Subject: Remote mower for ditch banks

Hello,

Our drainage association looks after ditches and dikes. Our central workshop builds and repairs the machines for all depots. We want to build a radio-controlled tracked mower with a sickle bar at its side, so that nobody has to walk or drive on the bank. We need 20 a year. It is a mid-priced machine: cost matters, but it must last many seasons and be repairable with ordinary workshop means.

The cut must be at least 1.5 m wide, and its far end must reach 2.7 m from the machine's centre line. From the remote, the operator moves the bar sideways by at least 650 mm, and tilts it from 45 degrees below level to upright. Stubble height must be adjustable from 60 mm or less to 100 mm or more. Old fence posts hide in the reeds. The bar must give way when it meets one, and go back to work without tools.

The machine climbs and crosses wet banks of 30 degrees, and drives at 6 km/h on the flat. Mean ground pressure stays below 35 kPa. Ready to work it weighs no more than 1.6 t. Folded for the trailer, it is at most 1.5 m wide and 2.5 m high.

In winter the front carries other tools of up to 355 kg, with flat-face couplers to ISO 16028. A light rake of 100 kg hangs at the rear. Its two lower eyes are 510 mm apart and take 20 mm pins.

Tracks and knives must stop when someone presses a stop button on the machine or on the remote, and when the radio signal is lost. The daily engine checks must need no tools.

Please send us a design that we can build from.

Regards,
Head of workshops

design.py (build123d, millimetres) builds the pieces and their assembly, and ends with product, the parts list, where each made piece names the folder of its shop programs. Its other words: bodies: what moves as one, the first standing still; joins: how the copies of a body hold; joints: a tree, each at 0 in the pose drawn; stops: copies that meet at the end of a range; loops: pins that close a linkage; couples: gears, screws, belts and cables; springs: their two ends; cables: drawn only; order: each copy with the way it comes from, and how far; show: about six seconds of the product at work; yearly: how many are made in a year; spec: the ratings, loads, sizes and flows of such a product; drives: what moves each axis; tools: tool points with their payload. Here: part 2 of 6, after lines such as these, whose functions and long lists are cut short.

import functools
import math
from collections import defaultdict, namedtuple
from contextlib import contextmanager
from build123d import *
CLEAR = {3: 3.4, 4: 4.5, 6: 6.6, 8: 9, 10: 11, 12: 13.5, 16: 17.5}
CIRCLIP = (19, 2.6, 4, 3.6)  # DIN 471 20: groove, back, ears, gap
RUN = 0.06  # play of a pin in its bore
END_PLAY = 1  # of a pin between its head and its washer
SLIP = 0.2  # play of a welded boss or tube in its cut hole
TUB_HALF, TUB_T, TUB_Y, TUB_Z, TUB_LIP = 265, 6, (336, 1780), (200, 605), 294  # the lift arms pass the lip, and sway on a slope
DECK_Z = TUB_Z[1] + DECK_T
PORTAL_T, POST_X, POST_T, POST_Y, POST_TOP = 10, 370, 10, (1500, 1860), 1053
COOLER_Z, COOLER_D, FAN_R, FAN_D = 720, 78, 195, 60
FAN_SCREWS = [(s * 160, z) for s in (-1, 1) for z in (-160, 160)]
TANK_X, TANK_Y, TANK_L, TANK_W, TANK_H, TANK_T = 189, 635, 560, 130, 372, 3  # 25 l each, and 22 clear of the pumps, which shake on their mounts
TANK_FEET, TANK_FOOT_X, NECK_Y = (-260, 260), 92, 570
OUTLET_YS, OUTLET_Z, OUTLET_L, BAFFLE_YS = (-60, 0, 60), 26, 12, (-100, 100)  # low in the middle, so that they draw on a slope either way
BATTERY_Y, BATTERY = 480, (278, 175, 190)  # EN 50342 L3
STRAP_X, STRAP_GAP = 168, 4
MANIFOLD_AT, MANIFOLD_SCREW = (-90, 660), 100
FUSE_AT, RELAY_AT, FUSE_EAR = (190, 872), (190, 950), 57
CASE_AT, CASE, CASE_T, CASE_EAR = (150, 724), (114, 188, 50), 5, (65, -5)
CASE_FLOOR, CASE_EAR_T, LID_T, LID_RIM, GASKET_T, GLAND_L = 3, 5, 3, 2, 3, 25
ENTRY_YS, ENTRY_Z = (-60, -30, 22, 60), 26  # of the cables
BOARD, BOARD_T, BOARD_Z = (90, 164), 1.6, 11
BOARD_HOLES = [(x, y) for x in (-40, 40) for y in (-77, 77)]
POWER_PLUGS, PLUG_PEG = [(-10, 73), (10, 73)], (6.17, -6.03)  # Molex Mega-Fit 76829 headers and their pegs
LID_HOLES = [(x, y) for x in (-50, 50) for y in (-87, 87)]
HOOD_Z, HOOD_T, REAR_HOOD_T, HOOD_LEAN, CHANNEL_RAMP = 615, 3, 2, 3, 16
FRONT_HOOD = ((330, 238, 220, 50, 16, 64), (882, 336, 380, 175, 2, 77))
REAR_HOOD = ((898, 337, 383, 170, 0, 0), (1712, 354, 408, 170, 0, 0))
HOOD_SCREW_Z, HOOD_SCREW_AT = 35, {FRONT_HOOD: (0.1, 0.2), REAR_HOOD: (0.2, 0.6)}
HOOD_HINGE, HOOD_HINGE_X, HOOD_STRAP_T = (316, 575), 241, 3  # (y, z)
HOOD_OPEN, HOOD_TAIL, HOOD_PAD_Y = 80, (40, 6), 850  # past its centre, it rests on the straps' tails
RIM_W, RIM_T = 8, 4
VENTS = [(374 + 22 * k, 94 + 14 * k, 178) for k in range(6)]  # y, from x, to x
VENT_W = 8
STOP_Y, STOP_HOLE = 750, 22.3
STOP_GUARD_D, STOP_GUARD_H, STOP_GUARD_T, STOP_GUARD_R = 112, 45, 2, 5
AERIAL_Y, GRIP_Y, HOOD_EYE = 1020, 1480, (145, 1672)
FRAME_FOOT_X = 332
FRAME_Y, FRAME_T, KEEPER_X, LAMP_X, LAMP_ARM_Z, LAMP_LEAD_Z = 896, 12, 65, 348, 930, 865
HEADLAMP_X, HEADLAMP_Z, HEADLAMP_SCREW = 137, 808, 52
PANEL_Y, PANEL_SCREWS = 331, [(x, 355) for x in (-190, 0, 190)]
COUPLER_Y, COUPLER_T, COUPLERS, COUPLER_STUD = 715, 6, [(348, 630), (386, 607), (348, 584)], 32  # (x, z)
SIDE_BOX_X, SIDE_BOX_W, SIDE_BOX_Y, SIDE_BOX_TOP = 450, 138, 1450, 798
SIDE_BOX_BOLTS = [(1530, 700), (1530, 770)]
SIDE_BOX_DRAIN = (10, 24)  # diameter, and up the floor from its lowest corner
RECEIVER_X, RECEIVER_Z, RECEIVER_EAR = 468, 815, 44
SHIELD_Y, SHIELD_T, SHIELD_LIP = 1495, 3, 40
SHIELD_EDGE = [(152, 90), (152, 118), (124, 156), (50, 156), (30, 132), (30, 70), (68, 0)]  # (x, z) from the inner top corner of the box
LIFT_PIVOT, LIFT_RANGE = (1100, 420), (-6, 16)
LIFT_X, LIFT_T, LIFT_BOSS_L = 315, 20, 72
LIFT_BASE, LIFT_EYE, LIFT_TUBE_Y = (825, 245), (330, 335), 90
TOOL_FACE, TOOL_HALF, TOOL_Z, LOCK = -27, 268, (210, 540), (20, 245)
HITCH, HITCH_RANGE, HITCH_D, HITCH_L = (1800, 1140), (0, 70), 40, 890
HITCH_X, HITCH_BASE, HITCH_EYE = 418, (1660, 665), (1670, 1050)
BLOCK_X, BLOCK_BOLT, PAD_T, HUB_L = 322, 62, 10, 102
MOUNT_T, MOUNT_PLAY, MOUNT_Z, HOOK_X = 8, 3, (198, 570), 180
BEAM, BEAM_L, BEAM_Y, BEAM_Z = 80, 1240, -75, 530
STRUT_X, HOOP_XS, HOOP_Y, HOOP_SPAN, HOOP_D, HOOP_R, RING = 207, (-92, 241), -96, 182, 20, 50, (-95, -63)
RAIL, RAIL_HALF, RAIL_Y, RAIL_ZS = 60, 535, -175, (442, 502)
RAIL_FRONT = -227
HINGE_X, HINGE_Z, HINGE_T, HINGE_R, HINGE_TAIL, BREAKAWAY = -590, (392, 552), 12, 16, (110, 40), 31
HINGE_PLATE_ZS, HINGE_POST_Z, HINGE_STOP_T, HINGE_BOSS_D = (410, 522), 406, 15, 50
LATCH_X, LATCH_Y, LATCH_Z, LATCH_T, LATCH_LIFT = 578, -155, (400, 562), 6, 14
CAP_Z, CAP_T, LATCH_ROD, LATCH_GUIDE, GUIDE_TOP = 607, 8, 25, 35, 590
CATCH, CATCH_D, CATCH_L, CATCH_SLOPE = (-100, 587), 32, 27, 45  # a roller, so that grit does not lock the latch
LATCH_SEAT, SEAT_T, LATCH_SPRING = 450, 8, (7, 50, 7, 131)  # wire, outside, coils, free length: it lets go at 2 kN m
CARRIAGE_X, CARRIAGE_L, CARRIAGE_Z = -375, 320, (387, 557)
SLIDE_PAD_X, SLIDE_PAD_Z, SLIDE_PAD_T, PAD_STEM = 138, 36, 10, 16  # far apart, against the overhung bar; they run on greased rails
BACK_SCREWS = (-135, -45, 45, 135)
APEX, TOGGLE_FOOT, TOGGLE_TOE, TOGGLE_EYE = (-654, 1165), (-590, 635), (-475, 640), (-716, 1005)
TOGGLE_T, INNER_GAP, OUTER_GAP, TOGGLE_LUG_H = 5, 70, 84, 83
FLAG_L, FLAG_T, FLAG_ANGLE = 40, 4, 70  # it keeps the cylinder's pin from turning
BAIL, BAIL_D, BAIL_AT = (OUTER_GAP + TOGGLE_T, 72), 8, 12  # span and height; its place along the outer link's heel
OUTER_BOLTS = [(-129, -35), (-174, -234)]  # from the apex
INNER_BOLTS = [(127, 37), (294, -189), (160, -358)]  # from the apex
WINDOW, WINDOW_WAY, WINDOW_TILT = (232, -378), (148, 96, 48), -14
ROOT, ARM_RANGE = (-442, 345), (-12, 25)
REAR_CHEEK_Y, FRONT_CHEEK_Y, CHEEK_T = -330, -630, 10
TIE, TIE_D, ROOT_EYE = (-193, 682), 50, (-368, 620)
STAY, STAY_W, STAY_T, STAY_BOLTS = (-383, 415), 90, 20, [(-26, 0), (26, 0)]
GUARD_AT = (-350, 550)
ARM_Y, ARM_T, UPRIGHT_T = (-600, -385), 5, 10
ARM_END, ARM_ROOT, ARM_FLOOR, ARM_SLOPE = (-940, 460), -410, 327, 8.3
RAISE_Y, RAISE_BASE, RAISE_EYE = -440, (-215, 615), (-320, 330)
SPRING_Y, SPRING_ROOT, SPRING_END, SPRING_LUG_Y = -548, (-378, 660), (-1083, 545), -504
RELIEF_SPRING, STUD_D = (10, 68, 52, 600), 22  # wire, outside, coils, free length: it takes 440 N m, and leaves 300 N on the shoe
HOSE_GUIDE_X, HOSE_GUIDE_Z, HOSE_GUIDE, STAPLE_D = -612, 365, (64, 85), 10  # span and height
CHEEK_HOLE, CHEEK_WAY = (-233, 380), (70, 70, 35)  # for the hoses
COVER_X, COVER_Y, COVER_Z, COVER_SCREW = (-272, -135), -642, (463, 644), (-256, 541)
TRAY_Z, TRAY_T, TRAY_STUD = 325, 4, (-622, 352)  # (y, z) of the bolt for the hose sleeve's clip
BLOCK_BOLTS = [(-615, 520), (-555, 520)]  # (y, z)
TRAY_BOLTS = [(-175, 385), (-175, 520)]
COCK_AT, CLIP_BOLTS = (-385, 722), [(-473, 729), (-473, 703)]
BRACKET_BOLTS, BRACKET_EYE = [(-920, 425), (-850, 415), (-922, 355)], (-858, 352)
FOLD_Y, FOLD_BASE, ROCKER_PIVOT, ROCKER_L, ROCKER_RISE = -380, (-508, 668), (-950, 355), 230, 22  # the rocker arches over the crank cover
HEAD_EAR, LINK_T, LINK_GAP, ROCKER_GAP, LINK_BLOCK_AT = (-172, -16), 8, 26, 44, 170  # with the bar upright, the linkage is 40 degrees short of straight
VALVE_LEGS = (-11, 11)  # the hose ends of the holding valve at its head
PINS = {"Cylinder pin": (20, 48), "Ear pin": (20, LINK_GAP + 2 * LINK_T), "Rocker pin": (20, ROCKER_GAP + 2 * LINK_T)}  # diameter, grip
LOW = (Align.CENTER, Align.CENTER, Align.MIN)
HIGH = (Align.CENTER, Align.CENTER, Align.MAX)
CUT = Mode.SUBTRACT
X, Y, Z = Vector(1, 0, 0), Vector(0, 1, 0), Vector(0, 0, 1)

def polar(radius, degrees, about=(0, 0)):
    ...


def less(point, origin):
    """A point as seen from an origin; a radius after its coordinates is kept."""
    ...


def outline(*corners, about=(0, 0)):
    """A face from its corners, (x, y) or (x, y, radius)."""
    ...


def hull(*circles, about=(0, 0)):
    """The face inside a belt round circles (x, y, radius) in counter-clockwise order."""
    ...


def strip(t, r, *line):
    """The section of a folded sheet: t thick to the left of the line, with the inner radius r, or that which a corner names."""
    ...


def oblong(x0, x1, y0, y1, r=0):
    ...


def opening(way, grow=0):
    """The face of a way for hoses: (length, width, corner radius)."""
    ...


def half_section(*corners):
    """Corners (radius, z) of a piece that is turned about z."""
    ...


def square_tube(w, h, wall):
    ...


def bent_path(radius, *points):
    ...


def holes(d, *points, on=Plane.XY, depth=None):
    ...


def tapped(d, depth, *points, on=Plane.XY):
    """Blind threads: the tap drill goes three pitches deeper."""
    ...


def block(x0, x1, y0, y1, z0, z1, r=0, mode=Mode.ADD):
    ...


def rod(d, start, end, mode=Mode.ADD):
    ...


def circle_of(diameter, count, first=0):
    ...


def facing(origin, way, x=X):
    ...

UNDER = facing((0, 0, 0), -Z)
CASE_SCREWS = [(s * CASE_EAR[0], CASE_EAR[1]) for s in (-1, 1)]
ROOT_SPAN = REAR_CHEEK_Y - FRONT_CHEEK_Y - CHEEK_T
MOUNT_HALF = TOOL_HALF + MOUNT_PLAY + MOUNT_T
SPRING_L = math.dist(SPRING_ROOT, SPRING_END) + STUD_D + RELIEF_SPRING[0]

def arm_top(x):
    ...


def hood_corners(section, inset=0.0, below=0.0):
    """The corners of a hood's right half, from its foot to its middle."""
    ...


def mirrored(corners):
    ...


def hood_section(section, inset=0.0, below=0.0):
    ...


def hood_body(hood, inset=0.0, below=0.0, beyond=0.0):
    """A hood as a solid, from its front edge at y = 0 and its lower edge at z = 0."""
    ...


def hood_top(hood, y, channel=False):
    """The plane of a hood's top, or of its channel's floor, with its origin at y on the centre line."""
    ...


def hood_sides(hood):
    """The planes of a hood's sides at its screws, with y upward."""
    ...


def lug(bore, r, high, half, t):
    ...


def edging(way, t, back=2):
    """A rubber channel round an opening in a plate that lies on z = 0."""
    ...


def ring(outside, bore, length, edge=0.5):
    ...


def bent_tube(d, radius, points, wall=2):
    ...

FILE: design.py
def make_fan_frame():
    with BuildPart() as frame:
        extrude(oblong(-175, 175, -175, 175, 15), 4)
        Cylinder(FAN_R + 4, FAN_D, align=LOW)
        Hole(FAN_R)
        with Locations((0, 0, FAN_D - 8)):
            for angle in (0, 90):
                Box(2 * FAN_R + 4, 16, 8, rotation=(0, 0, angle), align=LOW)
        for r in range(60, FAN_R - 5, 14):  # finger guard
            revolve(Plane.XZ * oblong(r, r + 4, FAN_D - 4, FAN_D), Axis.Z)
        revolve(half_section((0, 8), (12, 8), (12, 14), (8, 14), (8, 36), (50, 36), (50, FAN_D), (0, FAN_D)), Axis.Z)
        holes(CLEAR[6], *FAN_SCREWS)
    return frame.part


def make_fan_rotor():
    with BuildPart() as rotor:
        revolve(half_section((0, 4), (56, 4), (56, 35.9), (8.05, 35.9), (8.05, 14.1), (12.1, 14.1), (12.1, 7.9), (0, 7.9)), Axis.Z)
        with Locations((0, 0, 20)), PolarLocations(FAN_R / 2 + 18, 7):
            Box(FAN_R - 58, 56, 3, rotation=(28, 0, 0))
    return rotor.part


def tank_shell(neck):
    with BuildPart() as shell:  # outer side, floor and top
        extrude(Plane.XZ * strip(TANK_T, 5, (TANK_W / 2, TANK_H), (-TANK_W / 2, TANK_H), (-TANK_W / 2, 0), (TANK_W / 2, 0)), TANK_L / 2, both=True)
        holes(40 + SLIP, (0, neck), on=Plane.XY.offset(TANK_H), depth=5)
    return shell.part


def make_fuel_tank_shell():
    return tank_shell(NECK_Y - TANK_Y)


def make_oil_tank_shell():  # it stands turned round
    return tank_shell(TANK_Y - NECK_Y)


def make_tank_baffle():
    half, low, top = TANK_W / 2 - TANK_T, TANK_T, TANK_H - TANK_T
    right = [(half - 15, low), (half, low + 15), (half, top - 15), (half - 15, top)]
    with BuildPart() as baffle:  # oil and air pass its corners
        extrude(outline(*right, *mirrored(right)), TANK_T)
        holes(30, (0, 45))
    return baffle.part


def make_tank_side():
    inner = TANK_T - TANK_W / 2
    with BuildPart() as side_wall:  # inner side and both ends
        extrude(Plane.XY.offset(TANK_T) * strip(TANK_T, 5, (inner, -TANK_L / 2), (TANK_W / 2, -TANK_L / 2), (TANK_W / 2, TANK_L / 2), (inner, TANK_L / 2)), TANK_H - 2 * TANK_T)
        fillet(side_wall.edges().filter_by(Axis.Y).group_by(Axis.X)[0], 5)
        holes(32 + SLIP, *[(y, OUTLET_Z) for y in OUTLET_YS], on=Plane.YZ.offset(TANK_W / 2), depth=5)
    return side_wall.part


def make_tank_foot():
    with BuildPart() as foot:
        extrude(oblong(-15, TANK_X - TANK_FOOT_X + 50, -20, 20, 6), TUB_T)
        holes(CLEAR[8], (0, 0))
    return foot.part


def make_tank_neck():
    with BuildPart() as neck:
        revolve(half_section((15, -6), (20, -6), (20, 0), (24, 0), (24, 34), (23, 35), (15, 35)), Axis.Z)
    return neck.part


def make_tank_outlet():
    with BuildPart() as outlet:  # M27 x 2, ISO 9974
        revolve(half_section((13.5, -4), (16, -4), (16, 0), (19, 0), (19, OUTLET_L - 1), (18, OUTLET_L), (13.5, OUTLET_L)), Axis.Z)
    return outlet.part


def make_drain_plug():  # DIN 908 M27 x 2
    with BuildPart() as plug:
        revolve(half_section((0, -12), (13.5, -12), (13.5, 0), (16, 0), (16, 4), (0, 4)), Axis.Z)
        add(Solid.extrude(Pos(0, 0, 4) * outline(*circle_of(13.9, 6)), Z * -7.5), mode=CUT)
    return plug.part


def make_fuel_cap():
    with BuildPart() as cap:
        revolve(half_section((0, -14), (15, -14), (15, 0), (32, 0), (32, 26, 6), (0, 26)), Axis.Z)
    return cap.part


def make_return_filter():
    with BuildPart() as housing:
        revolve(half_section((0, -330), (11, -330), (11, -14), (15, -14), (15, 0), (42, 0), (42, 35), (38, 35), (38, 150, 12), (0, 150)), Axis.Z)
    return housing.part


def make_battery():
    with BuildPart() as battery:
        block(-BATTERY[0] / 2, BATTERY[0] / 2, -BATTERY[1] / 2, BATTERY[1] / 2, 0, BATTERY[2], 8)
        for x in (-112, 112):  # the poles stand in recesses
            block(x - 30, x + 30, 35, 90, BATTERY[2] - 22, BATTERY[2], mode=CUT)
            rod(18, (x, 62, BATTERY[2] - 22), (x, 62, BATTERY[2] - 2))
    return battery.part


def make_battery_stop():
    x, y = BATTERY[0] / 2 + 0.5, BATTERY[1] / 2 + 0.5
    with BuildPart() as stop:  # round one end of the battery's foot
        extrude(outline((-x - 12, 40), (-x, 40), (-x, y, 5), (x, y, 5), (x, 40), (x + 12, 40), (x + 12, y + 12, 10), (-x - 12, y + 12, 10)), TUB_T)
    return stop.part


def make_battery_strap():
    half = BATTERY[0] / 2 + 5
    with BuildPart() as strap:
        extrude(Plane.XZ * strip(3, 4, (-STRAP_X - 14, 0), (-half, 0), (-half, BATTERY[2] + STRAP_GAP), (half, BATTERY[2] + STRAP_GAP), (half, 0), (STRAP_X + 14, 0)), 20, both=True)
        holes(CLEAR[8], (-STRAP_X, 0), (STRAP_X, 0))
    return strap.part


def make_strap_pad():
    with BuildPart() as pad:  # free; the strap squeezes it by a third
        Box(240, 40, 1.5 * STRAP_GAP, align=HIGH)
    return pad.part


def make_fuse_box():
    with BuildPart() as box:
        block(-45, 45, -28, 28, 0, 62, 6)
        block(-FUSE_EAR - 10, FUSE_EAR + 10, -12, 12, 0, 4, 8)
        rod(26, (28, 0, 62), (28, 0, 70))
        block(24, 32, -20, 20, 70, 88, 3)  # main switch
        holes(CLEAR[6], (-FUSE_EAR, 0), (FUSE_EAR, 0))
    return box.part


def make_safety_relay():
    with BuildPart() as relay:
        block(-45, 45, -28, 28, 0, 62, 6)
        block(-FUSE_EAR - 10, FUSE_EAR + 10, -12, 12, 0, 4, 8)
        holes(CLEAR[6], (-FUSE_EAR, 0), (FUSE_EAR, 0))
    return relay.part


def make_manifold():
    with BuildPart() as manifold:
        block(-112, 112, -45, 45, 0, 70, 3)
        with Locations((0, 0, 70)), GridLocations(56, 44, 3, 2):
            Cylinder(18, 58, align=LOW)
            Cylinder(8, 72, align=LOW)
        holes(CLEAR[8], (-MANIFOLD_SCREW, 0), (MANIFOLD_SCREW, 0))
    return manifold.part


CASE_WAY, CASE_ROOM, UNDER_BOARD = (*CASE[:2], 8), (CASE[0] - 2 * CASE_T, CASE[1] - 2 * CASE_T, 17), (BOARD[0] - 6, BOARD[1] + 6, 28)
CASE_FOOT, GASKET_SEAT = (2 * CASE_EAR[0] + 16, *CASE_WAY[1:]), -1.4


def make_controller_case():
    with BuildPart() as case:  # the board's edges lie on a ledge; the rim stops the lid, and so sets the gasket's squeeze
        extrude(opening(CASE_FOOT), CASE_EAR_T)
        extrude(opening(CASE_WAY), CASE[2] + LID_RIM)
        for z, face in ((CASE[2], opening(CASE_WAY, GASKET_SEAT)), (BOARD_Z, opening(CASE_ROOM)), (CASE_FLOOR, opening(UNDER_BOARD))):
            extrude(Plane.XY.offset(z) * face, CASE[2], mode=CUT)
        tapped(3, 6, *BOARD_HOLES, on=Plane.XY.offset(BOARD_Z))
        tapped(3, 9, *LID_HOLES, on=Plane.XY.offset(CASE[2]))
        holes(CLEAR[6], *CASE_SCREWS)
        holes(16.5, *[(y, ENTRY_Z) for y in ENTRY_YS], on=Plane.YZ)
    return case.part


def make_controller_lid():
    with BuildPart() as lid:
        extrude(opening(CASE_WAY), LID_T)
        holes(CLEAR[3], *LID_HOLES)
    return lid.part


def make_lid_gasket():
    with BuildPart() as gasket:  # free
        extrude(opening(CASE_WAY, GASKET_SEAT - 0.2) - opening(CASE_ROOM, -1), GASKET_T, dir=Z)
        holes(3, *LID_HOLES)
    return gasket.part


def make_cable_gland():  # M16 x 1.5, long thread
    with BuildPart() as gland:
        hexagon(19, 3.5)
        revolve(half_section((0, -11), (8, -11), (8, 5.5), (10.6, 5.5), (10.6, GLAND_L, 4), (0, GLAND_L)), Axis.Z)
        Hole(5.3)
    return gland.part


def make_valve_board():
    with BuildPart() as board:
        extrude(oblong(-BOARD[0] / 2, BOARD[0] / 2, -BOARD[1] / 2, BOARD[1] / 2), BOARD_T)
        holes(3.2, *BOARD_HOLES)
        holes(3, *[(x + s * PLUG_PEG[0], y + PLUG_PEG[1]) for x, y in POWER_PLUGS for s in (-1, 1)])
    return board.part


def make_receiver():
    with BuildPart() as receiver:
        block(-25, 25, -34, 34, 0, 42, 5)
        block(-12, 12, -54, 54, 0, 4, 6)
        holes(CLEAR[6], (0, -RECEIVER_EAR), (0, RECEIVER_EAR))
    return receiver.part


# ---------------------------------------------------------------- bodywork
STOP_SEAT = hood_top(FRONT_HOOD, STOP_Y, channel=True)


def make_front_hood():
    with BuildPart() as hood:
        add(hood_body(FRONT_HOOD))
        add(hood_body(FRONT_HOOD, HOOD_T, 1, 0.01), mode=CUT)
        for y, inner, outer in VENTS:
            with BuildSketch(hood_top(FRONT_HOOD, y)):
                with Locations((-(inner + outer) / 2, 0), ((inner + outer) / 2, 0)):
                    SlotOverall(outer - inner, VENT_W)
            extrude(amount=3 * HOOD_T, both=True, mode=CUT)
        holes(STOP_HOLE, (0, 0), on=facing(STOP_SEAT.origin, hood_top(FRONT_HOOD, STOP_Y).z_dir).offset(2), depth=10)
        for plane in hood_sides(FRONT_HOOD):
            holes(8, (0, 0), on=plane, depth=8)
    return hood.part


def make_rear_hood():
    (y0, _, high, r, *_), (y1, *_) = REAR_HOOD
    foot, shoulder, far = [Vector(hood_corners(s)[k][0], s[0] - y0, hood_corners(s)[k][1]) for s, k in ((REAR_HOOD[0], 0), (REAR_HOOD[0], 1), (REAR_HOOD[1], 1))]
    way = (far - shoulder).normalized()
    across = facing(shoulder - way * 50, -way, X - way * way.X)
    line = [tuple(across.to_local_coords(p))[:2] for p in (foot + (foot - shoulder) * 0.2, shoulder, Vector(-50, 0, high))]
    with BuildPart() as hood:  # one sheet, rolled along both shoulders
        extrude(across * strip(REAR_HOOD_T, r - REAR_HOOD_T, *line), y1 - y0 + 100, dir=way)
        block(0, 400, 0, y1 - y0, 0, 500, mode=Mode.INTERSECT)
        mirror(about=Plane.YZ)
        with BuildSketch(hood_top(REAR_HOOD, GRIP_Y)):
            SlotOverall(95, 40)
        extrude(amount=8, both=True, mode=CUT)
        holes(30, (-HOOD_EYE[0], 0), (HOOD_EYE[0], 0), on=hood_top(REAR_HOOD, HOOD_EYE[1]), depth=8)
        holes(12.5, (0, 0), on=hood_top(REAR_HOOD, AERIAL_Y), depth=8)
        for plane in hood_sides(REAR_HOOD):
            holes(8, (0, 0), on=plane, depth=8)
    return hood.part


def make_hood_rim():
    (foot, *outer), (inner_foot, *inner) = [hood_corners(FRONT_HOOD[0], inset, 40) for inset in (0, RIM_W)]
    outer, inner = [(*foot, 3), *outer], [(*inner_foot, 3), *inner]
    with BuildPart() as rim:
        extrude(outline(*outer, *mirrored(outer), *mirrored(inner)[::-1], *inner[::-1]), RIM_T)
    return rim.part


def make_right_hood_strap():
    side_plane, t, corner = hood_sides(FRONT_HOOD)[2], HOOD_STRAP_T, (FRONT_HOOD[0][0], HOOD_Z)
    out, (y, z) = side_plane.z_dir, less(HOOD_HINGE, corner)
    flare = math.degrees(math.acos(out.X))
    fold = facing((HOOD_HINGE_X, (side_plane.origin.dot(out) - HOOD_HINGE_X * out.X) / out.Y, 0), out.cross(X))
    gusset = facing(fold.origin, out, fold.z_dir.cross(out))
    foot, top = [tuple(fold.from_local_coords((0, -3, h)))[1:] for h in (0, 60)]
    tail = polar(HOOD_TAIL[0], -math.degrees(math.acos((-y - HOOD_TAIL[1] - 0.05) / HOOD_TAIL[0])) - HOOD_OPEN, (y, z))
    with BuildPart() as strap:  # from the hood's front edge; the gusset lies on its side, and the leaf stands square to the pin
        extrude(fold * strip(t, 5, polar(3, 90 - flare), (0, 0), (0, -3)), 60)
        extrude(gusset * outline((3, 0), (100, 42, 10), (92, 80, 10), (3, 60)), t)
        extrude(Plane.YZ.offset(HOOD_HINGE_X) * (outline(foot, top, (0, top[1], 15), (y - 12, z), (y + 12, z), (y + 12, foot[1], 3)) + hull((y, z, 12), (*tail, HOOD_TAIL[1]))), t)
        holes(10.2, (y, z), on=Plane.YZ.offset(HOOD_HINGE_X + t), depth=t)
        for seat in hood_sides(FRONT_HOOD)[2:]:
            holes(CLEAR[6], (0, 0), on=seat.offset(t), depth=2 * t)
    return strap.part


def make_left_hood_strap():
    with BuildPart() as strap:
        add(make_right_hood_strap())
        mirror(about=Plane.YZ, mode=Mode.REPLACE)
    return strap.part


def make_hood_lug():
    return lug(10, 12, TUB_Y[0] - TUB_T - HOOD_HINGE[0], 13, 6)


def make_hood_pad(high):
    with BuildPart() as pad:  # free
        Box(20, 12, high, align=LOW)
    return pad.part


def make_front_panel():
    drop = HOOD_Z - DECK_Z
    with BuildPart() as panel:  # from the front of its foot
        extrude(Plane.YZ * strip(2, 3, (0, 240), (0, 0), (40, 0)), 250, both=True)
        extrude(Plane.XZ * (Pos(0, drop) * hood_section(FRONT_HOOD[0], HOOD_T + 3, drop)), 50, both=True, mode=Mode.INTERSECT)
        holes(CLEAR[6], *[(x, y - PANEL_Y) for x, y in PANEL_SCREWS], depth=3)
        lamps = [(s * HEADLAMP_X, HEADLAMP_Z - DECK_Z) for s in (-1, 1)]
        holes(CLEAR[4], *[(x + s * HEADLAMP_SCREW, z) for x, z in lamps for s in (-1, 1)], on=Plane.XZ)
        holes(10, *lamps, on=Plane.XZ)
    return panel.part


def make_headlamp():
    with BuildPart() as lamp:
        block(-60, 60, -12, 12, 0, 4, 8)
        block(-44, 44, -12, 12, 4, 18, 6)
        holes(CLEAR[4], (-HEADLAMP_SCREW, 0), (HEADLAMP_SCREW, 0))
    return lamp.part


TAB_FACE = facing((0, 0, 0), (math.cos(math.radians(HOOD_LEAN)), 0, math.sin(math.radians(HOOD_LEAN))), Y)


def make_hood_tab():
    lean = math.radians(HOOD_LEAN)
    high = HOOD_Z - DECK_Z + HOOD_SCREW_Z - REAR_HOOD_T * math.sin(lean)
    with BuildPart() as tab:  # from its screw, which points along -x
        extrude(Plane.XZ * strip(3, 4, (high * math.tan(lean) - 24, -high), (high * math.tan(lean), -high), (-14 * math.tan(lean), 14)), 20, both=True)
        holes(CLEAR[6], (0, 0), on=TAB_FACE, depth=5)
    return tab.part


def make_hood_frame():
    section, drop = (*FRONT_HOOD[1][:4], 0, 0), HOOD_Z - DECK_Z
    with BuildPart() as frame:  # from the hoods' lower edge
        with BuildSketch() as arch:
            add(hood_section(section, -8, drop))
            add(oblong(-LAMP_X - 20, LAMP_X + 20, LAMP_ARM_Z - HOOD_Z, LAMP_ARM_Z - HOOD_Z + 14, 4))
            fillet([v for v in arch.vertices() if abs(v.Y + HOOD_Z - LAMP_ARM_Z - 7) < 7.1 and abs(v.X) < LAMP_X], 3)
            add(hood_section(section, 16, drop + 1), mode=CUT)
        extrude(amount=FRAME_T)
        top = facing((0, section[2] + 8, FRAME_T / 2), Y)
        tapped(6, 13, (-KEEPER_X, 0), (KEEPER_X, 0), on=top)
        tapped(6, 14, (-FRAME_FOOT_X, 0), (FRAME_FOOT_X, 0), on=facing((0, -drop, FRAME_T / 2), -Y))
        holes(CLEAR[6], (-LAMP_X, 0), (LAMP_X, 0), on=facing((0, LAMP_ARM_Z - HOOD_Z + 14, FRAME_T / 2), Y), depth=15)
        holes(CLEAR[6], (LAMP_LEAD_Z - HOOD_Z, FRAME_T / 2), on=Plane.YZ)
    return frame.part


def make_hood_keeper():
    with BuildPart() as keeper:  # half a turn frees the front hood, over the main switch, the fuel cap and the oil filter
        extrude(oblong(-24, 24, -28, 7.5, 7), 5)
        holes(CLEAR[6], (0, 0))
    return keeper.part


def make_work_lamp():
    with BuildPart() as lamp:
        block(-17, 17, -20, 20, -38, 0, 6)
        rod(30, (0, -24, -19), (0, -19, -19))
        holes(6, (0, 0), depth=14)
    return lamp.part


def make_stop_guard():
    r = STOP_GUARD_D / 2
    with BuildPart() as guard:
        revolve(Plane.XZ * strip(STOP_GUARD_T, STOP_GUARD_R, (STOP_HOLE / 2, 0), (r, 0), (r, STOP_GUARD_H)), Axis.Z)
        holes(6, (0, STOP_GUARD_T + STOP_GUARD_R), on=Plane.XZ.offset(r), depth=8)  # drain
    return guard.part


def make_stop_button_body():
    with BuildPart() as body:
        revolve(half_section((0, -13), (11, -13), (11, 0), (14.75, 0), (14.75, 11, 1.2), (9.15, 11), (9.15, 5), (0, 5)), Axis.Z)
    return body.part


def make_stop_button_head():
    with BuildPart() as head:
        revolve(half_section((0, 10.2), (9, 10.2), (9, 20), (20, 20, 1.5), (20, 39, 9.5), (0, 39)), Axis.Z)
    return head.part


def make_stop_button_nut():
    with BuildPart() as nut:
        with BuildSketch(Plane.XY.offset(-8)):
            Circle(14.5)
            with PolarLocations(14.5, 12):
                Circle(1.45, mode=CUT)
            Circle(11, mode=CUT)
        extrude(amount=6)
    return nut.part


def make_stop_button_contacts():
    with BuildPart() as contacts:
        block(-14.75, 14.75, -14.75, 14.75, -19, -13, 2)
        with Locations((0, 0, -19)), GridLocations(10, 0, 2, 1):
            Box(9.7, 38, 28, align=HIGH)
    return contacts.part


def make_aerial():
    with BuildPart() as aerial:
        revolve(half_section((0, -16), (6, -16), (6, 0), (13, 0), (11, 18), (6, 24), (4.5, 85, 3), (0, 85)), Axis.Z)
    return aerial.part


def make_coupler_bracket():
    with BuildPart() as bracket:  # across the deck's edge, outside the lift arm
        extrude(outline((333, 562, 8), (380, 562, 10), (408, 590, 10), (408, 660, 10), (333, 660, 8), about=COUPLERS[0]), COUPLER_T)
        holes(16.5, *[less(p, COUPLERS[0]) for p in COUPLERS])
    return bracket.part


def make_coupler():
    with BuildPart() as coupler:
        revolve(half_section((0, -COUPLER_STUD), (8, -COUPLER_STUD), (8, 0), (13, 0), (13, 14), (15.5, 14), (15.5, 44, 2), (11, 44), (11, 66), (9, 66), (9, 85), (0, 85)), Axis.Z)
    return coupler.part


SIDE_BOX_LINE = [(0, 0), (0, -123), (250, -213), (250, 0)]  # (y, z) from the top of its front


def make_side_box():
    tab = RECEIVER_Z + RECEIVER_EAR + 12 - SIDE_BOX_TOP
    (drain, up), (high, low) = SIDE_BOX_DRAIN, [Vector(SIDE_BOX_W / 2 - 3, *p) for p in SIDE_BOX_LINE[1:3]]
    with BuildPart() as box:  # the receiver stands on a tab of its front
        extrude(Plane.YZ * strip(3, 4, (0, tab), *SIDE_BOX_LINE[1:]), SIDE_BOX_W - 6)
        extrude(Plane.XZ * outline((34, tab + 1), (34, 0), (40, -87, 4), (94, -87, 4), (122, 0), (SIDE_BOX_W, 0), (SIDE_BOX_W, tab + 1)), -4, mode=CUT)
        fillet(box.edges().filter_by(Axis.Y).group_by(Axis.Z)[-1], 8)
        holes(CLEAR[6], *[(RECEIVER_X - SIDE_BOX_X - 3, RECEIVER_Z - SIDE_BOX_TOP + s * RECEIVER_EAR) for s in (-1, 1)], on=Plane.XZ, depth=4)
        holes(drain, (0, up), on=facing(low, X.cross(high - low)), depth=4)
    return box.part


def make_side_box_cheek():
    with BuildPart() as cheek:
        extrude(outline(SIDE_BOX_LINE[0], (*SIDE_BOX_LINE[1], 7), (*SIDE_BOX_LINE[2], 7), SIDE_BOX_LINE[3]), 3)
        holes(CLEAR[8], *[less(p, (SIDE_BOX_Y, SIDE_BOX_TOP)) for p in SIDE_BOX_BOLTS])
    return cheek.part


def make_shield():
    t, wall, (right, top), (left, _) = SHIELD_T, SIDE_BOX_W - 3, *SHIELD_EDGE[2:4]
    with BuildPart() as shield:  # from its face; it stands in the side box, and its top edge is folded back
        extrude(Plane.XZ * outline((SHIELD_EDGE[-1][0], -130, 5), (wall, -130, 5), (wall, 0), *[(x, min(z, top - 7)) for x, z in SHIELD_EDGE]), -t)
        extrude(Plane.YZ.offset(left) * strip(t, 4, (SHIELD_LIP, top), (0, top), (0, top - 7)), right - left)
    return shield.part


# ---------------------------------------------------------------- front lift and rear hitch
def make_lift_arm():
    y, z = LIFT_PIVOT
    with BuildPart() as arm:
        with BuildSketch():
            add(outline((25, z - 60, 12), (LIFT_EYE[0] - 130, z - 60, 60), (LIFT_EYE[0] - 24, LIFT_EYE[1] - 24, 24), (LIFT_EYE[0] + 24, LIFT_EYE[1] - 24, 24), (LIFT_EYE[0] + 24, z - 50, 20), (y + 42, z - 42, 41), (y + 42, z + 42, 41), (25, z + 55, 12), about=LIFT_PIVOT))
        extrude(amount=LIFT_T)
        holes(50 + SLIP, (0, 0))
        holes(20, less(LIFT_EYE, LIFT_PIVOT))
    return arm.part


def boss(outside, length, seat, deep, bore):
    """A tube with a seat for a bush at each end."""
    s = seat / 2
    with BuildPart() as tube:
        revolve(half_section((outside / 2 - 1, 0), (outside / 2, 1), (outside / 2, length - 1), (outside / 2 - 1, length), (s + 0.5, length), (s, length - 0.5), (s, length - deep), (bore / 2, length - deep), (bore / 2, deep), (s, deep), (s, 0.5), (s + 0.5, 0)), Axis.Z)
    return tube.part


def make_lift_boss():
    return boss(50, LIFT_BOSS_L, 28, 25, 26)


def make_lift_tube():
    with BuildPart() as tube:
        extrude(square_tube(80, 80, 6), LIFT_X - LIFT_T / 2, both=True)
    return tube.part


def make_tool_plate():
    back, z = LIFT_TUBE_Y + 62 - TOOL_FACE, LIFT_PIVOT[1] - TOOL_Z[0]
    with BuildPart() as plate:  # from the lower edge of its face
        extrude(strip(10, 15, (-TOOL_HALF, back), (-TOOL_HALF, 0), (TOOL_HALF, 0), (TOOL_HALF, back)), TOOL_Z[1] - TOOL_Z[0])
        extrude(Plane.YZ * outline((90, -1), (back + 1, -1), (back + 1, z - 70)), TOOL_HALF, both=True, mode=CUT)
        extrude(Plane.YZ * (Pos(LIFT_TUBE_Y - TOOL_FACE, z) * oblong(-40.2, 40.2, -40.2, 40.2, 9)), TOOL_HALF, both=True, mode=CUT)
        holes(CLEAR[16], less(LOCK, (TOOL_FACE, TOOL_Z[0])), on=Plane.YZ)
    return plate.part


def pivot_pin(d, grip):
    """Head below z = 0; a screw and washer keep the other end."""
    r, end = (d - RUN) / 2, grip + END_PLAY
    with BuildPart() as pin:
        revolve(half_section((0, -5), (d / 2 + 3, -5), (d / 2 + 4, -4), (d / 2 + 4, 0), (r, 0), (r, end - 1), (r - 1, end), (0, end)), Axis.Z)
        tapped(10, 22, (0, 0), on=Plane.XY.offset(end))
    return pin.part


LIFT_GRIP = TUB_T + LIFT_BOSS_L + 2 + 12


def make_lift_pin():
    return pivot_pin(25, LIFT_GRIP)


def make_rock_shaft():
    with BuildPart() as shaft:
        Cylinder(HITCH_D / 2, HITCH_L)
    return shaft.part


def make_lever_hub():
    return ring(60, HITCH_D + SLIP, HUB_L, 1)

def make_hitch_lever():
    with BuildPart() as lever:
        extrude(hull((*HITCH, 45), (*HITCH_EYE, 24), about=HITCH), 10)
        holes(60 + SLIP, (0, 0))
        holes(20, less(HITCH_EYE, HITCH))
    return lever.part


def make_top_lever():
    with BuildPart() as lever:
        extrude(hull((0, 0, 50), (0, 245, 24)), 10)
        holes(60 + SLIP, (0, 0))
        holes(20, (0, 245), (0, 195))
    return lever.part


def make_lever_web():
    with BuildPart() as web:
        extrude(oblong(-25, 25, 32, 165), 8)
    return web.part


def make_plummer_block_base():
    high = HITCH[1] - POST_TOP - PAD_T
    with BuildPart() as base:
        extrude(outline((-80, -high), (80, -high), (80, 0), (-80, 0)), 20, both=True)
        holes(HITCH_D + 0.1, (0, 0))
        holes(CLEAR[12], (-BLOCK_BOLT, 0), (BLOCK_BOLT, 0), on=Plane.XZ)
    return base.part


def make_plummer_block_cap():
    with BuildPart() as cap:
        extrude(outline((-80, 0), (80, 0), (80, 13), (46, 13, 3), (36, 50, 26), (-36, 50, 26), (-46, 13, 3), (-80, 13)), 20, both=True)
        holes(HITCH_D + 0.1, (0, 0))
        holes(CLEAR[12], (-BLOCK_BOLT, 0), (BLOCK_BOLT, 0), on=Plane.XZ)
    return cap.part


# ---------------------------------------------------------------- cylinders
def ram_neck(ram, end):
    return ram.pin + (16 if end[1] else 4)


def ram_end(ram, end, x, way):
    """An eye or a fork at x; way points to the cylinder's middle."""
    (width, slot), neck = end, ram_neck(ram, end)
    rod(2 * ram.pin, (x, -width / 2, 0), (x, width / 2, 0))
    block(*sorted((x, x + way * neck)), -width / 2, width / 2, -0.8 * ram.pin, 0.8 * ram.pin)
    rod(ram.pin + 0.1, (x, -width / 2, 0), (x, width / 2, 0), CUT)
    if slot:
        block(*sorted((x - way * neck, x + way * (neck - 4))), -slot / 2, slot / 2, -neck, neck, mode=CUT)


def make_barrel(ram):
    """The rear pin lies along y at the origin, the rod points to +x and the ports face +z."""
    start, end = ram_neck(ram, ram.base), ram.closed - ram_neck(ram, ram.tip) - 4
    with BuildPart() as barrel:
        rod(ram.bore + 10, (start, 0, 0), (end, 0, 0))
        chamfer(barrel.edges().filter_by(GeomType.CIRCLE), 2)
        for x in ram.ports:
            rod(22, (x, 0, 0), (x, 0, ram.bore / 2 + 16))
            rod(12, (x, 0, ram.bore / 2 + 4), (x, 0, ram.bore / 2 + 16), CUT)
        if ram.ports[1] < start + 26 + ram.stroke:  # a pipe leads on from the port to the rod's side of the piston
            behind = -ram.bore / 2 - 9
            rod(10, (ram.ports[1], behind, 0), (end - 55, behind, 0))
            for x in (ram.ports[1], end - 55):
                rod(18, (x, 0, 0), (x, behind - 7, 0))
        rod(ram.bore, (start + 8, 0, 0), (start + 26 + ram.stroke, 0, 0), CUT)
        rod(ram.rod + 0.1, (start + 8, 0, 0), (end, 0, 0), CUT)
        ram_end(ram, ram.base, 0, 1)
    return barrel.part


def make_piston_rod(ram):
    start = ram_neck(ram, ram.base) + 8
    with BuildPart() as piston:
        rod(ram.bore - 0.1, (start, 0, 0), (start + 18, 0, 0))
        rod(ram.rod, (start, 0, 0), (ram.closed - ram_neck(ram, ram.tip) + 2, 0, 0))
        ram_end(ram, ram.tip, ram.closed, -1)
    return piston.part


def make_holding_valve():
    with BuildPart() as valve:  # from the seat of the cylinder's port, with x along the rod
        block(-14, 44, -22, 22, 0, 28, 3)
        rod(12, (0, 0, -10), (0, 0, 0))
        with Locations((0, 0, 28)):
            hexagon(19, 7)  # banjo bolt
        rod(22, (27, -40, 14), (27, 40, 14))  # cartridge
        for y in VALVE_LEGS:
            leg = bent_path(14, (27, y, 28), (27, y, 50), (-6, y, 50))
            with BuildSketch(Plane(leg @ 0, z_dir=leg % 0)):
                Circle(6)
            sweep(path=leg)
            rod(18, (8, y, 50), (-28, y, 50))
    return valve.part


def grooved_pin(d, grip):
    """Head below z = 0; a circlip keeps the other end."""
    r, floor, near = d / 2 - RUN, CIRCLIP[0] / 2, grip + 0.3
    with BuildPart() as pin:
        revolve(half_section((0, -5), (d / 2 + 3, -5), (d / 2 + 4, -4), (d / 2 + 4, 0), (r, 0), (r, near), (floor, near), (floor, near + 1.3), (r, near + 1.3), (r, near + 4), (r - 1, near + 5), (0, near + 5)), Axis.Z)
    return pin.part


def make_cylinder_pin():
    return grooved_pin(*PINS["Cylinder pin"])


def make_ear_pin():
    return grooved_pin(*PINS["Ear pin"])


def make_rocker_pin():
    return grooved_pin(*PINS["Rocker pin"])

# ---------------------------------------------------------------- mount, beam and breakaway
def make_mount_plate():
    half = MOUNT_HALF
    with BuildPart() as plate:  # from the lower edge of its back
        extrude(strip(MOUNT_T, 12, (-half, 75), (-half, -MOUNT_T), (half, -MOUNT_T), (half, 75)), MOUNT_Z[1] - MOUNT_Z[0])
        holes(CLEAR[16], less(LOCK, (TOOL_FACE, MOUNT_Z[0])), on=Plane.YZ)
    return plate.part


def make_mount_hook():
    with BuildPart() as hook:  # from the top edge of the tool plate's face
        extrude(outline((0, 0), (12, 0), (12, -12), (20, -30), (36, -30, 8), (36, 28, 20), (0, 28)), 15)
    return hook.part


def make_beam():
    with BuildPart() as beam:
        extrude(square_tube(BEAM, BEAM, 6), BEAM_L / 2, both=True)
    return beam.part


def make_strut():
    top = BEAM_Z - BEAM / 2
    with BuildPart() as strut:  # from the corner between plate and beam
        extrude(Plane.YZ * strip(8, 12, (0, 240 - top), (0, 290 - top), (-62, 0)), 39, both=True)
    return strut.part


def hoop_points():
    half = HOOP_SPAN / 2
    return [(-half, 0, 0), (-half, 0, 72), (0, 0, 330), (half, 0, 72), (half, 0, 0)]


def make_hoop():
    return bent_tube(HOOP_D, HOOP_R, hoop_points())


def staple(span, high, d):
    r = span / 2
    with BuildPart() as guide:
        with BuildLine() as path:
            Line((-r, 0, 0), (-r, 0, high - r))
            ThreePointArc((-r, 0, high - r), (0, 0, high), (r, 0, high - r))
            Line((r, 0, high - r), (r, 0, 0))
        with BuildSketch(), Locations((-r, 0)):
            Circle(d / 2)
        sweep(path=path.wire())
    return guide.part


def make_hose_guide():
    return staple(*HOSE_GUIDE, STAPLE_D)


def make_hinge_plate():
    reach = BEAM_Y - BEAM / 2 - RAIL_Y
    with BuildPart() as plate:  # from the hinge's axis
        extrude(hull((0, 0, 37), (40, reach, 0), (-21, reach, 0)), HINGE_T)
        holes(HINGE_BOSS_D + SLIP, (0, 0))
    return plate.part


def make_hinge_post():
    with BuildPart() as post:  # under the beam's end
        extrude(square_tube(BEAM, BEAM, 6), BEAM_Z - BEAM / 2 - HINGE_POST_Z)
    return post.part


def make_beam_cap():
    with BuildPart() as cap:
        extrude(oblong(2 - BEAM / 2, BEAM / 2 - 2, 2 - BEAM / 2, BEAM / 2 - 2, 7), 8)
    return cap.part


def make_hinge_stop():
    left, front_y = -BEAM_L / 2 - HINGE_X, BEAM_Y - BEAM / 2 - RAIL_Y
    near, far = [polar(reach, 180 - BREAKAWAY, polar(HINGE_TAIL[1] + 0.05, 90 - BREAKAWAY)) for reach in (50, HINGE_TAIL[0])]
    with BuildPart() as stop:  # from the hinge's axis; it closes the post, and the fork's tail lands flat on its slanted edge
        extrude(outline(near, (left + BEAM, near[1], 9), (left + BEAM, front_y + BEAM, 9), (left, front_y + BEAM, 20), (far[0], far[1] + 25, 10), far), HINGE_STOP_T)
    return stop.part


HINGE_BOSS_L = HINGE_Z[1] - HINGE_Z[0] - 2 * HINGE_T - 1


def make_hinge_boss():
    return boss(HINGE_BOSS_D, HINGE_BOSS_L, 28, 25, 26)


def make_hinge_pin():
    return pivot_pin(25, HINGE_Z[1] - HINGE_Z[0])


def make_catch_lug():
    return lug(20, CATCH_D / 2 - 0.5, CATCH[1] - BEAM_Z - BEAM / 2, 14, 10)


def make_catch_roller():
    return ring(CATCH_D, 23, CATCH_L)


def make_rail():
    with BuildPart() as rail:
        extrude(square_tube(RAIL, RAIL, 5), RAIL_HALF, both=True)
    return rail.part


def make_hinge_fork():
    web, high = -RAIL_HALF - HINGE_X, HINGE_Z[1] - HINGE_Z[0]
    with BuildPart() as fork:  # from the hinge's axis, at its underside
        extrude(Plane.XZ.offset(-HINGE_TAIL[1]) * strip(HINGE_T, HINGE_R, (-HINGE_TAIL[0], 0), (web, 0), (web, high), (-35, high)), HINGE_TAIL[1] + RAIL_Y - RAIL_FRONT)
        fillet(fork.edges().filter_by(Axis.Z).group_by(Axis.X)[0].group_by(Axis.Y)[0], 15)
        holes(25, (0, 0))
    return fork.part


def make_fork_side():
    web, top = -RAIL_HALF - HINGE_X - HINGE_T, HINGE_Z[1] - HINGE_Z[0] - HINGE_T
    with BuildPart() as plate:  # it closes the fork's front, and takes the toggle's thrust down to the rails
        extrude(outline((-35, HINGE_T), (web, HINGE_T, HINGE_R + 1), (web, top, HINGE_R + 1), (-35, top)), 10)
    return plate.part


def make_rail_end():
    with BuildPart() as plate:
        extrude(oblong(RAIL_FRONT - RAIL_Y, BEAM_Y - BEAM / 2 - RAIL_Y, 0, LATCH_Z[1] - LATCH_Z[0], 4), 10)
    return plate.part


def make_latch_housing():
    high, deep, middle = LATCH_Z[1] - LATCH_Z[0], BEAM_Y - BEAM / 2 - 4 - RAIL_FRONT, (LATCH_X - RAIL_HALF - 10, LATCH_Y - RAIL_FRONT)
    with BuildPart() as housing:  # from the lower corner of its front, at the rail's end
        extrude(Plane.YZ * strip(LATCH_T, 9, (deep, high), (0, high), (0, 0), (deep, 0)), 83)
        extrude(Plane.XZ * outline((66, -1), (66, 80, 25), (83, 120), (84, 120), (84, -1)), -deep, mode=CUT)
        holes(LATCH_GUIDE + SLIP, middle)
        holes(LATCH_SPRING[1] + 4, middle, depth=LATCH_T)
        holes(10, (52, 105), (52, 28), on=Plane.XZ)
    return housing.part


def make_latch_cap():
    touch = less(polar(CATCH_D / 2 + 0.05, 90 - CATCH_SLOPE, CATCH), (LATCH_Y, CAP_Z))
    knee, heel = (touch[0] + touch[1] / math.tan(math.radians(CATCH_SLOPE)), 0), polar(20, -CATCH_SLOPE, touch)
    with BuildPart() as cap:  # from the underside, at its bolt; its lip rides up on the catch as the rail swings home
        extrude(Plane.YZ * strip(CAP_T, 15, (-58, -28), (-28, 0), knee, heel, polar(50, 30, heel)), 28, both=True)
        holes(CLEAR[16], (0, 0))
    return cap.part


LATCH_GUIDE_L = GUIDE_TOP - LATCH_SEAT - LATCH_LIFT


def make_latch_guide():
    return boss(LATCH_GUIDE, LATCH_GUIDE_L, 28, 25, 26)


def make_latch_rod():
    r, collar, top = (LATCH_ROD - RUN) / 2, GUIDE_TOP + 1 - LATCH_SEAT, CAP_Z - LATCH_SEAT
    with BuildPart() as sleeve:  # its collar holds the cap at the catch's height while the rail is swung out
        revolve(half_section((8.5, 0), (r - 1, 0), (r, 1), (r, collar), (17, collar), (17, top - 0.5), (16.5, top), (8.5, top)), Axis.Z)
    return sleeve.part


def make_spring_seat():
    with BuildPart() as seat:  # one edge runs along the rail's end, and keeps the cap square
        extrude(oblong(RAIL_HALF + 11 - LATCH_X, 26, -26, 26, 4), SEAT_T)
        holes(CLEAR[16], (0, 0))
    return seat.part


def make_latch_spring():
    return ring(LATCH_SPRING[1], LATCH_SPRING[1] - 2 * LATCH_SPRING[0], LATCH_Z[1] - LATCH_T - LATCH_SEAT, 0)


# ---------------------------------------------------------------- side shift
def make_toggle_lug():
    return lug(20, 22, TOGGLE_LUG_H, 29, 15)


NOTCH, FLAG_BOLT = (-56, -408), polar(FLAG_L, FLAG_ANGLE, TOGGLE_EYE)
HEEL = polar(32, 215, less(TOGGLE_FOOT, APEX))


def make_outer_link():
    foot = less(TOGGLE_FOOT, APEX)
    with BuildPart() as link:  # from the apex
        with BuildSketch():
            with BuildLine():
                ThreePointArc((-24, 96), (-186, -195), (-120, -444))
                Polyline((-120, -444), NOTCH, HEEL)
                ThreePointArc(HEEL, polar(32, 305, foot), polar(32, 35, foot))
                Line(polar(32, 35, foot), (26, -398))
                ThreePointArc((26, -398), (-33, -284), (-27, -156))
                Polyline((-27, -156), (30, -14), (30, 15), (-14, 96), (-24, 96))
            make_face()
        extrude(amount=TOGGLE_T)
        holes(20, (0, 0), less(TOGGLE_EYE, APEX))
        holes(23, foot)
        holes(CLEAR[8], *OUTER_BOLTS)
        holes(CLEAR[6], less(FLAG_BOLT, APEX))
    return link.part


def make_hose_bail():
    return staple(*BAIL, BAIL_D)


def make_pin_flag():
    with BuildPart() as flag:
        extrude(hull((0, 0, 15), (FLAG_L, 0, 10)), FLAG_T)
        holes(CLEAR[10], (0, 0))
        holes(CLEAR[6], (FLAG_L, 0))
    return flag.part


def make_eye_pin():  # its end is flush with the link
    return pivot_pin(20, OUTER_GAP + 2 * TOGGLE_T - END_PLAY)


def make_inner_link():
    toe = less(TOGGLE_TOE, APEX)
    with BuildPart() as link:  # from the apex
        with BuildSketch():
            with BuildLine():
                ThreePointArc((-16, 96), (207, -2), (320, -246))
                ThreePointArc((320, -246), (308, -370), (266, -493))
                Line((266, -493), polar(34, 300, toe))
                ThreePointArc(polar(34, 300, toe), polar(34, 255, toe), polar(34, 210, toe))
                Polyline(polar(34, 210, toe), (104, -444), (150, -310))
                ThreePointArc((150, -310), (139, -110), (20, -41))
                Polyline((20, -41), (-34, -30), (-40, 20), (-16, 96))
            make_face()
            with Locations(WINDOW):
                SlotOverall(*WINDOW_WAY[:2], rotation=90 + WINDOW_TILT, mode=CUT)
        extrude(amount=TOGGLE_T)
        holes(23, (0, 0), toe)
        holes(CLEAR[8], *INNER_BOLTS)
    return link.part


def make_link_strap():
    with BuildPart() as strap:  # from the apex
        with BuildSketch():
            with BuildLine():
                ThreePointArc((286, -172), (185, -268), (133, -400))
                Line((133, -400), (166, -412))
                ThreePointArc((166, -412), (207, -290), (304, -203))
                ThreePointArc((304, -203), (311, -179), (286, -172))
            make_face()
        extrude(amount=4)
        holes(CLEAR[8], *INNER_BOLTS[1:])
    return strap.part


def make_edge_trim():
    return edging(WINDOW_WAY, TOGGLE_T, 6)


def spacer(d, length, thread, deep):
    with BuildPart() as bar:
        Cylinder(d / 2, length, align=LOW)
        chamfer(bar.edges().filter_by(GeomType.CIRCLE), 0.5)
        tapped(thread, deep, (0, 0), on=Plane.XY.offset(length))
        tapped(thread, deep, (0, 0), on=UNDER)
    return bar.part


def make_outer_spacer():
    return spacer(20, OUTER_GAP, 8, 18)


def make_inner_spacer():
    return spacer(20, INNER_GAP, 8, 18)


def make_long_toggle_pin():
    return pivot_pin(20, OUTER_GAP + 2 * TOGGLE_T)


def make_short_toggle_pin():
    return pivot_pin(20, INNER_GAP + 2 * TOGGLE_T)


CARRIAGE_MID = sum(CARRIAGE_Z) / 2
CARRIAGE_HALF = (CARRIAGE_Z[1] - CARRIAGE_Z[0]) / 2
PAD_HOLES = [(s * SLIDE_PAD_X, k * SLIDE_PAD_Z) for s in (-1, 1) for k in (-1, 1)]
CARRIAGE_GAP = RAIL / 2 + SLIDE_PAD_T


def make_carriage_front():
    with BuildPart() as plate:
        extrude(oblong(-CARRIAGE_L / 2, CARRIAGE_L / 2, -CARRIAGE_HALF, CARRIAGE_HALF, 4), RAIL_Y - CARRIAGE_GAP - RAIL_FRONT)
        holes(PAD_STEM, *PAD_HOLES)
    return plate.part


def make_carriage_flange():
    with BuildPart() as plate:
        extrude(oblong(-CARRIAGE_L / 2, CARRIAGE_L / 2, -CARRIAGE_GAP, CARRIAGE_GAP), 15)
        holes(PAD_STEM, (-SLIDE_PAD_X, 0), (SLIDE_PAD_X, 0))
        tapped(8, 18, *[(x, 0) for x in BACK_SCREWS], on=facing((0, CARRIAGE_GAP, 7.5), Y))
    return plate.part


def make_carriage_back():
    with BuildPart() as plate:
        extrude(oblong(-CARRIAGE_L / 2, CARRIAGE_L / 2, -CARRIAGE_HALF - 5, CARRIAGE_HALF + 5, 8), 10)
        holes(PAD_STEM, *PAD_HOLES)
        holes(CLEAR[8], *[(x, s * (CARRIAGE_HALF - 7.5)) for x in BACK_SCREWS for s in (-1, 1)])
    return plate.part


def make_slide_pad():
    r = PAD_STEM / 2 + 0.04
    with BuildPart() as pad:
        revolve(half_section((0, -8), (r - 0.5, -8), (r, -7), (r, 0), (18, 0), (18, SLIDE_PAD_T - 1.5), (17, SLIDE_PAD_T - 0.5), (0, SLIDE_PAD_T - 0.5)), Axis.Z)
    return pad.part


# ---------------------------------------------------------------- root
def make_neck():
    with BuildPart() as tube:
        extrude(square_tube(200, 120, 6), RAIL_FRONT - REAR_CHEEK_Y)
    return tube.part


def make_rear_cheek():
    with BuildPart() as cheek:  # from the arm's pivot
        extrude(outline((-488, 312, 25), (-137, 312, 10), (-137, 600, 20), (-155, 640, 20), (-155, 720, 30), (-215, 720, 30), (-240, 690, 20), (-310, 690, 30), (-375, 746, 15), (-486, 744, 12), about=ROOT), CHEEK_T)
        holes(25, (0, 0))
        holes(TIE_D + SLIP, less(TIE, ROOT))
        holes(CHEEK_WAY[0], less(CHEEK_HOLE, ROOT))
        holes(8, *[less(p, ROOT) for p in TRAY_BOLTS + CLIP_BOLTS])
        holes(CLEAR[8], *[less((COCK_AT[0] + s * 16, COCK_AT[1]), ROOT) for s in (-1, 1)])
    return cheek.part


def make_cheek_edging():
    return edging(CHEEK_WAY, CHEEK_T)


def make_front_cheek():
    with BuildPart() as cheek:  # from the arm's pivot
        extrude(outline((-506, 316, 10), (-276, 322, 8), (-280, 466, 5), (-294, 466), (-296, 537, 20), (-322, 582, 40), (-318, 648, 45), (-157, 648, 30), (-157, 720, 34), (-392, 720, 105), (-426, 600, 60), (-426, 525, 50), (-506, 413, 10), about=ROOT), CHEEK_T)
        holes(25, (0, 0))
        holes(TIE_D + SLIP, less(TIE, ROOT))
        holes(CLEAR[12], *[less(p, ROOT) for p in (ROOT_EYE, GUARD_AT, *[(STAY[0] + x, STAY[1]) for x, _ in STAY_BOLTS])])
        holes(STUD_D + SLIP, less(SPRING_ROOT, ROOT))
    return cheek.part


TIE_L, COLLAR_L = 335, 22
TIE_BOLT_Y = FRONT_CHEEK_Y - CHEEK_T - COLLAR_L / 2


def make_tie_tube():
    with BuildPart() as tube:
        Cylinder(TIE_D / 2, TIE_L, align=LOW)
        Hole(TIE_D / 2 - 5)
        holes(8.2, (0, REAR_CHEEK_Y - TIE_BOLT_Y), on=Plane.YZ)
    return tube.part


def make_tie_collar():
    with BuildPart() as collar:
        add(ring(64, TIE_D + SLIP, COLLAR_L))
        holes(8.2, (0, COLLAR_L / 2), on=Plane.YZ)
    return collar.part


def make_stay():
    with BuildPart() as stay:
        Box(STAY_W, STAY_T, ROOT_SPAN, align=LOW)
        tapped(12, 25, *STAY_BOLTS, on=Plane.XY.offset(ROOT_SPAN))
    return stay.part


def make_cylinder_hanger():
    with BuildPart() as hanger:
        extrude(hull((*TIE, 40), (*RAISE_BASE, 22), about=TIE), 20)
        holes(TIE_D + SLIP, (0, 0))
        holes(20, less(RAISE_BASE, TIE))
    return hanger.part


def stud(length):
    r = STUD_D / 2
    with BuildPart() as pin:
        revolve(half_section((0, 0), (r - 1, 0), (r, 1), (r, length), (r + 5, length), (r + 5, length + 4), (r + 4, length + 5), (0, length + 5)), Axis.Z)
    return pin.part


def make_root_stud():
    return stud(SPRING_Y + 8 - FRONT_CHEEK_Y + CHEEK_T)


def make_arm_stud():
    return stud(SPRING_LUG_Y - SPRING_Y + 8)


def make_relief_spring():
    return ring(RELIEF_SPRING[1], RELIEF_SPRING[1] - 2 * RELIEF_SPRING[0], SPRING_L, 0)


HOSE_GUARD_LINE = [(0, 16), (0, -38), (-120, -124), (-120, -190), (-70, -232)]  # (y, z) from its screw


def make_hose_guard():
    (y0, z0), (y1, z1) = HOSE_GUARD_LINE[1:3]
    roof = facing((0, y0, z0), (0, z1 - z0, y0 - y1))
    with BuildPart() as guard:
        extrude(Plane.YZ * strip(5, 8, *HOSE_GUARD_LINE[::-1]), 57, both=True)
        for s in (-1, 1):
            extrude(roof * outline((s * 36, 90), (s * 36, -50), (s * 57, -115), (s * 60, -115), (s * 60, 90)), 70, both=True, mode=CUT)
        fillet(guard.edges().filter_by(Axis.Y).group_by(Axis.Z)[-1], 8)
        holes(CLEAR[12], (0, 0), on=Plane.XZ, depth=6)
        holes(6.6, (0, -40), (0, -85), on=roof, depth=6)
    return guard.part


def make_valve_tray():
    deep, wide, high = REAR_CHEEK_Y - CHEEK_T - COVER_Y - 4, COVER_X[1] - 2 - COVER_X[0], 255
    with BuildPart() as tray:  # from its outer corner at the rear cheek
        extrude(Plane.XZ.offset(14) * strip(TRAY_T, 5, (-wide, 0), (0, 0), (0, 20)), deep - 14)
        extrude(Plane.XY.offset(20) * strip(TRAY_T, 5, (0, -deep), (0, 0), (-55, 0)), high - 20)
        corner = (REAR_CHEEK_Y - CHEEK_T, TRAY_Z)
        holes(CLEAR[8], *[less(p, corner) for p in BLOCK_BOLTS], on=Plane.YZ, depth=5)
        holes(CLEAR[6], less(TRAY_STUD, corner), on=Plane.YZ, depth=5)
        holes(CLEAR[8], *[less(p, (COVER_X[1] - 2, TRAY_Z)) for p in TRAY_BOLTS], on=Plane.XZ, depth=5)
    return tray.part


def make_valve_cover():
    (x0, x1), (z0, z1) = COVER_X, COVER_Z
    corners = [Vector(less(p, COVER_SCREW)) for p in ((x1, z0), (x1, 585), (-190, z1), (x0, z1))]
    with BuildPart() as cover:  # from its screw; the front lies on z = 0
        extrude(outline(*[(p.X, p.Y) for p in corners], (x0 - COVER_SCREW[0], z0 - COVER_SCREW[1], 6)), -2)
        edges = [(facing(a, b - a, (b - a).cross(Z)), (b - a).length) for a, b in zip(corners, corners[1:])]
        for edge, length in edges:
            extrude(edge * oblong(-5, 1, -5, 5), length, mode=CUT)
        for (edge, length), deep in zip(edges, (14, 120, 120)):  # three flanges, with reliefs between them
            extrude(edge.offset(4) * strip(2, 3, (-6, 0), (0, 0), (0, deep)), length - 8)
        holes(CLEAR[8], (0, 0))
    return cover.part


def make_valve_block():
    with BuildPart() as valves:  # from the cover's screw
        right = COVER_X[1] - 2 - TRAY_T - COVER_SCREW[0]
        block(-12, right, 0, 110, -55, 20, 3)
        for x, y, coils in ((16, 30, 2), (16, 80, 2), (60, 80, 2), (60, 30, 1)):  # side shift, arm, bar and float
            rod(16, (x, y, 20), (x, y, 20 + 30 * coils))
            for k in range(coils):
                rod(34, (x, y, 20 + 30 * k), (x, y, 48 + 30 * k))
        rod(34, (92, 80, -55), (92, 80, -100))  # knives on and off
        rod(24, (60, 30, -55), (60, 30, -178))  # elbows for the motor's hoses
        for z in (-143, -166):
            rod(22, (60, 30, z), (60, -40, z))
        holes(8, (0, 0), on=Plane.XZ, depth=16)
        holes(8, *[less(p, (COVER_Y + 2, COVER_SCREW[1])) for p in BLOCK_BOLTS], on=Plane.YZ.offset(right), depth=16)
    return valves.part


def cock(*lever):
    """A ball valve; its lever runs toward +x through points (x, z)."""
    with BuildPart() as valve:
        path = bent_path(12, (0, 0, 38), *[(x, 0, z) for x, z in lever])
        block(-26, 26, -15, 15, -15, 15, 3)
        rod(18, (-42, 0, 0), (42, 0, 0))
        rod(20, (0, 0, 15), (0, 0, 45))
        with BuildSketch(Plane(path @ 0, z_dir=path % 0)):
            Circle(4.5)
        sweep(path=path)
        rod(13, path @ 0.95, path @ 1 + X * 3)
    return valve.part


def make_selector_valve():
    with BuildPart() as valve:
        add(cock((22, 38), (48, 62), (122, 68)))
        holes(8, (-16, 0), (16, 0), on=Plane.XZ.offset(15), depth=14)
    return valve.part


LOCK_VALVE_AT = (0, 46, -24)


def make_lock_valve():
    neck = bent_path(12, (0, 0, 10), (0, 25, 10), (0, 38, -20))
    with BuildPart() as valve:  # from the seat of the cylinder's port; a banjo fitting holds it in front of the barrel
        with Locations(LOCK_VALVE_AT):
            add(cock((82, 38), (170, 92), (198, 95)))
        with BuildSketch(Plane(neck @ 0, z_dir=neck % 0)):
            Circle(7)
        sweep(path=neck)
        rod(22, (0, 0, 0), (0, 0, 21))
        rod(12, (0, 0, -10), (0, 0, 0))
    return valve.part


# ---------------------------------------------------------------- arm
def make_arm_shell():
    slope = facing((0, 0, arm_top(ROOT[0]) - ROOT[1]), (-math.cos(math.radians(ARM_SLOPE)), 0, math.sin(math.radians(ARM_SLOPE))), -Y)
    end, root, floor = ARM_END[0] - ROOT[0], ARM_ROOT - ROOT[0], ARM_FLOOR - ROOT[1]
    length = -end / math.cos(math.radians(ARM_SLOPE))
    with BuildPart() as shell:  # from the pivot, on its front face
        extrude(slope.offset(-30) * strip(ARM_T, 8, (0, -180), (0, 0), (ARM_Y[0] - ARM_Y[1], 0)), length + 30)
        extrude(Plane.XZ * outline((end - 40, floor), (-75, floor, 40), (-30, floor - 14, 40), (root + 10, floor - 14), (root + 10, -250), (end - 40, -250)), -10, mode=CUT)
        extrude(slope.offset(length - 30) * oblong(ARM_Y[0] - ARM_Y[1] - 1, ARM_Y[0] - FOLD_Y + ROCKER_GAP / 2 + LINK_T + 5, -10, 10), 40, mode=CUT)  # for the rocker, with the bar upright
        holes(40 + SLIP, (0, 0), on=Plane.XZ, depth=6)
        holes(CLEAR[12], *[less(p, ROOT) for p in (*BRACKET_BOLTS, BRACKET_EYE)], on=Plane.XZ, depth=6)
    return shell.part


def make_arm_floor():
    with BuildPart() as floor:
        extrude(oblong(-380, 0, 0, ARM_Y[1] - ARM_Y[0] - ARM_T), ARM_T)
    return floor.part
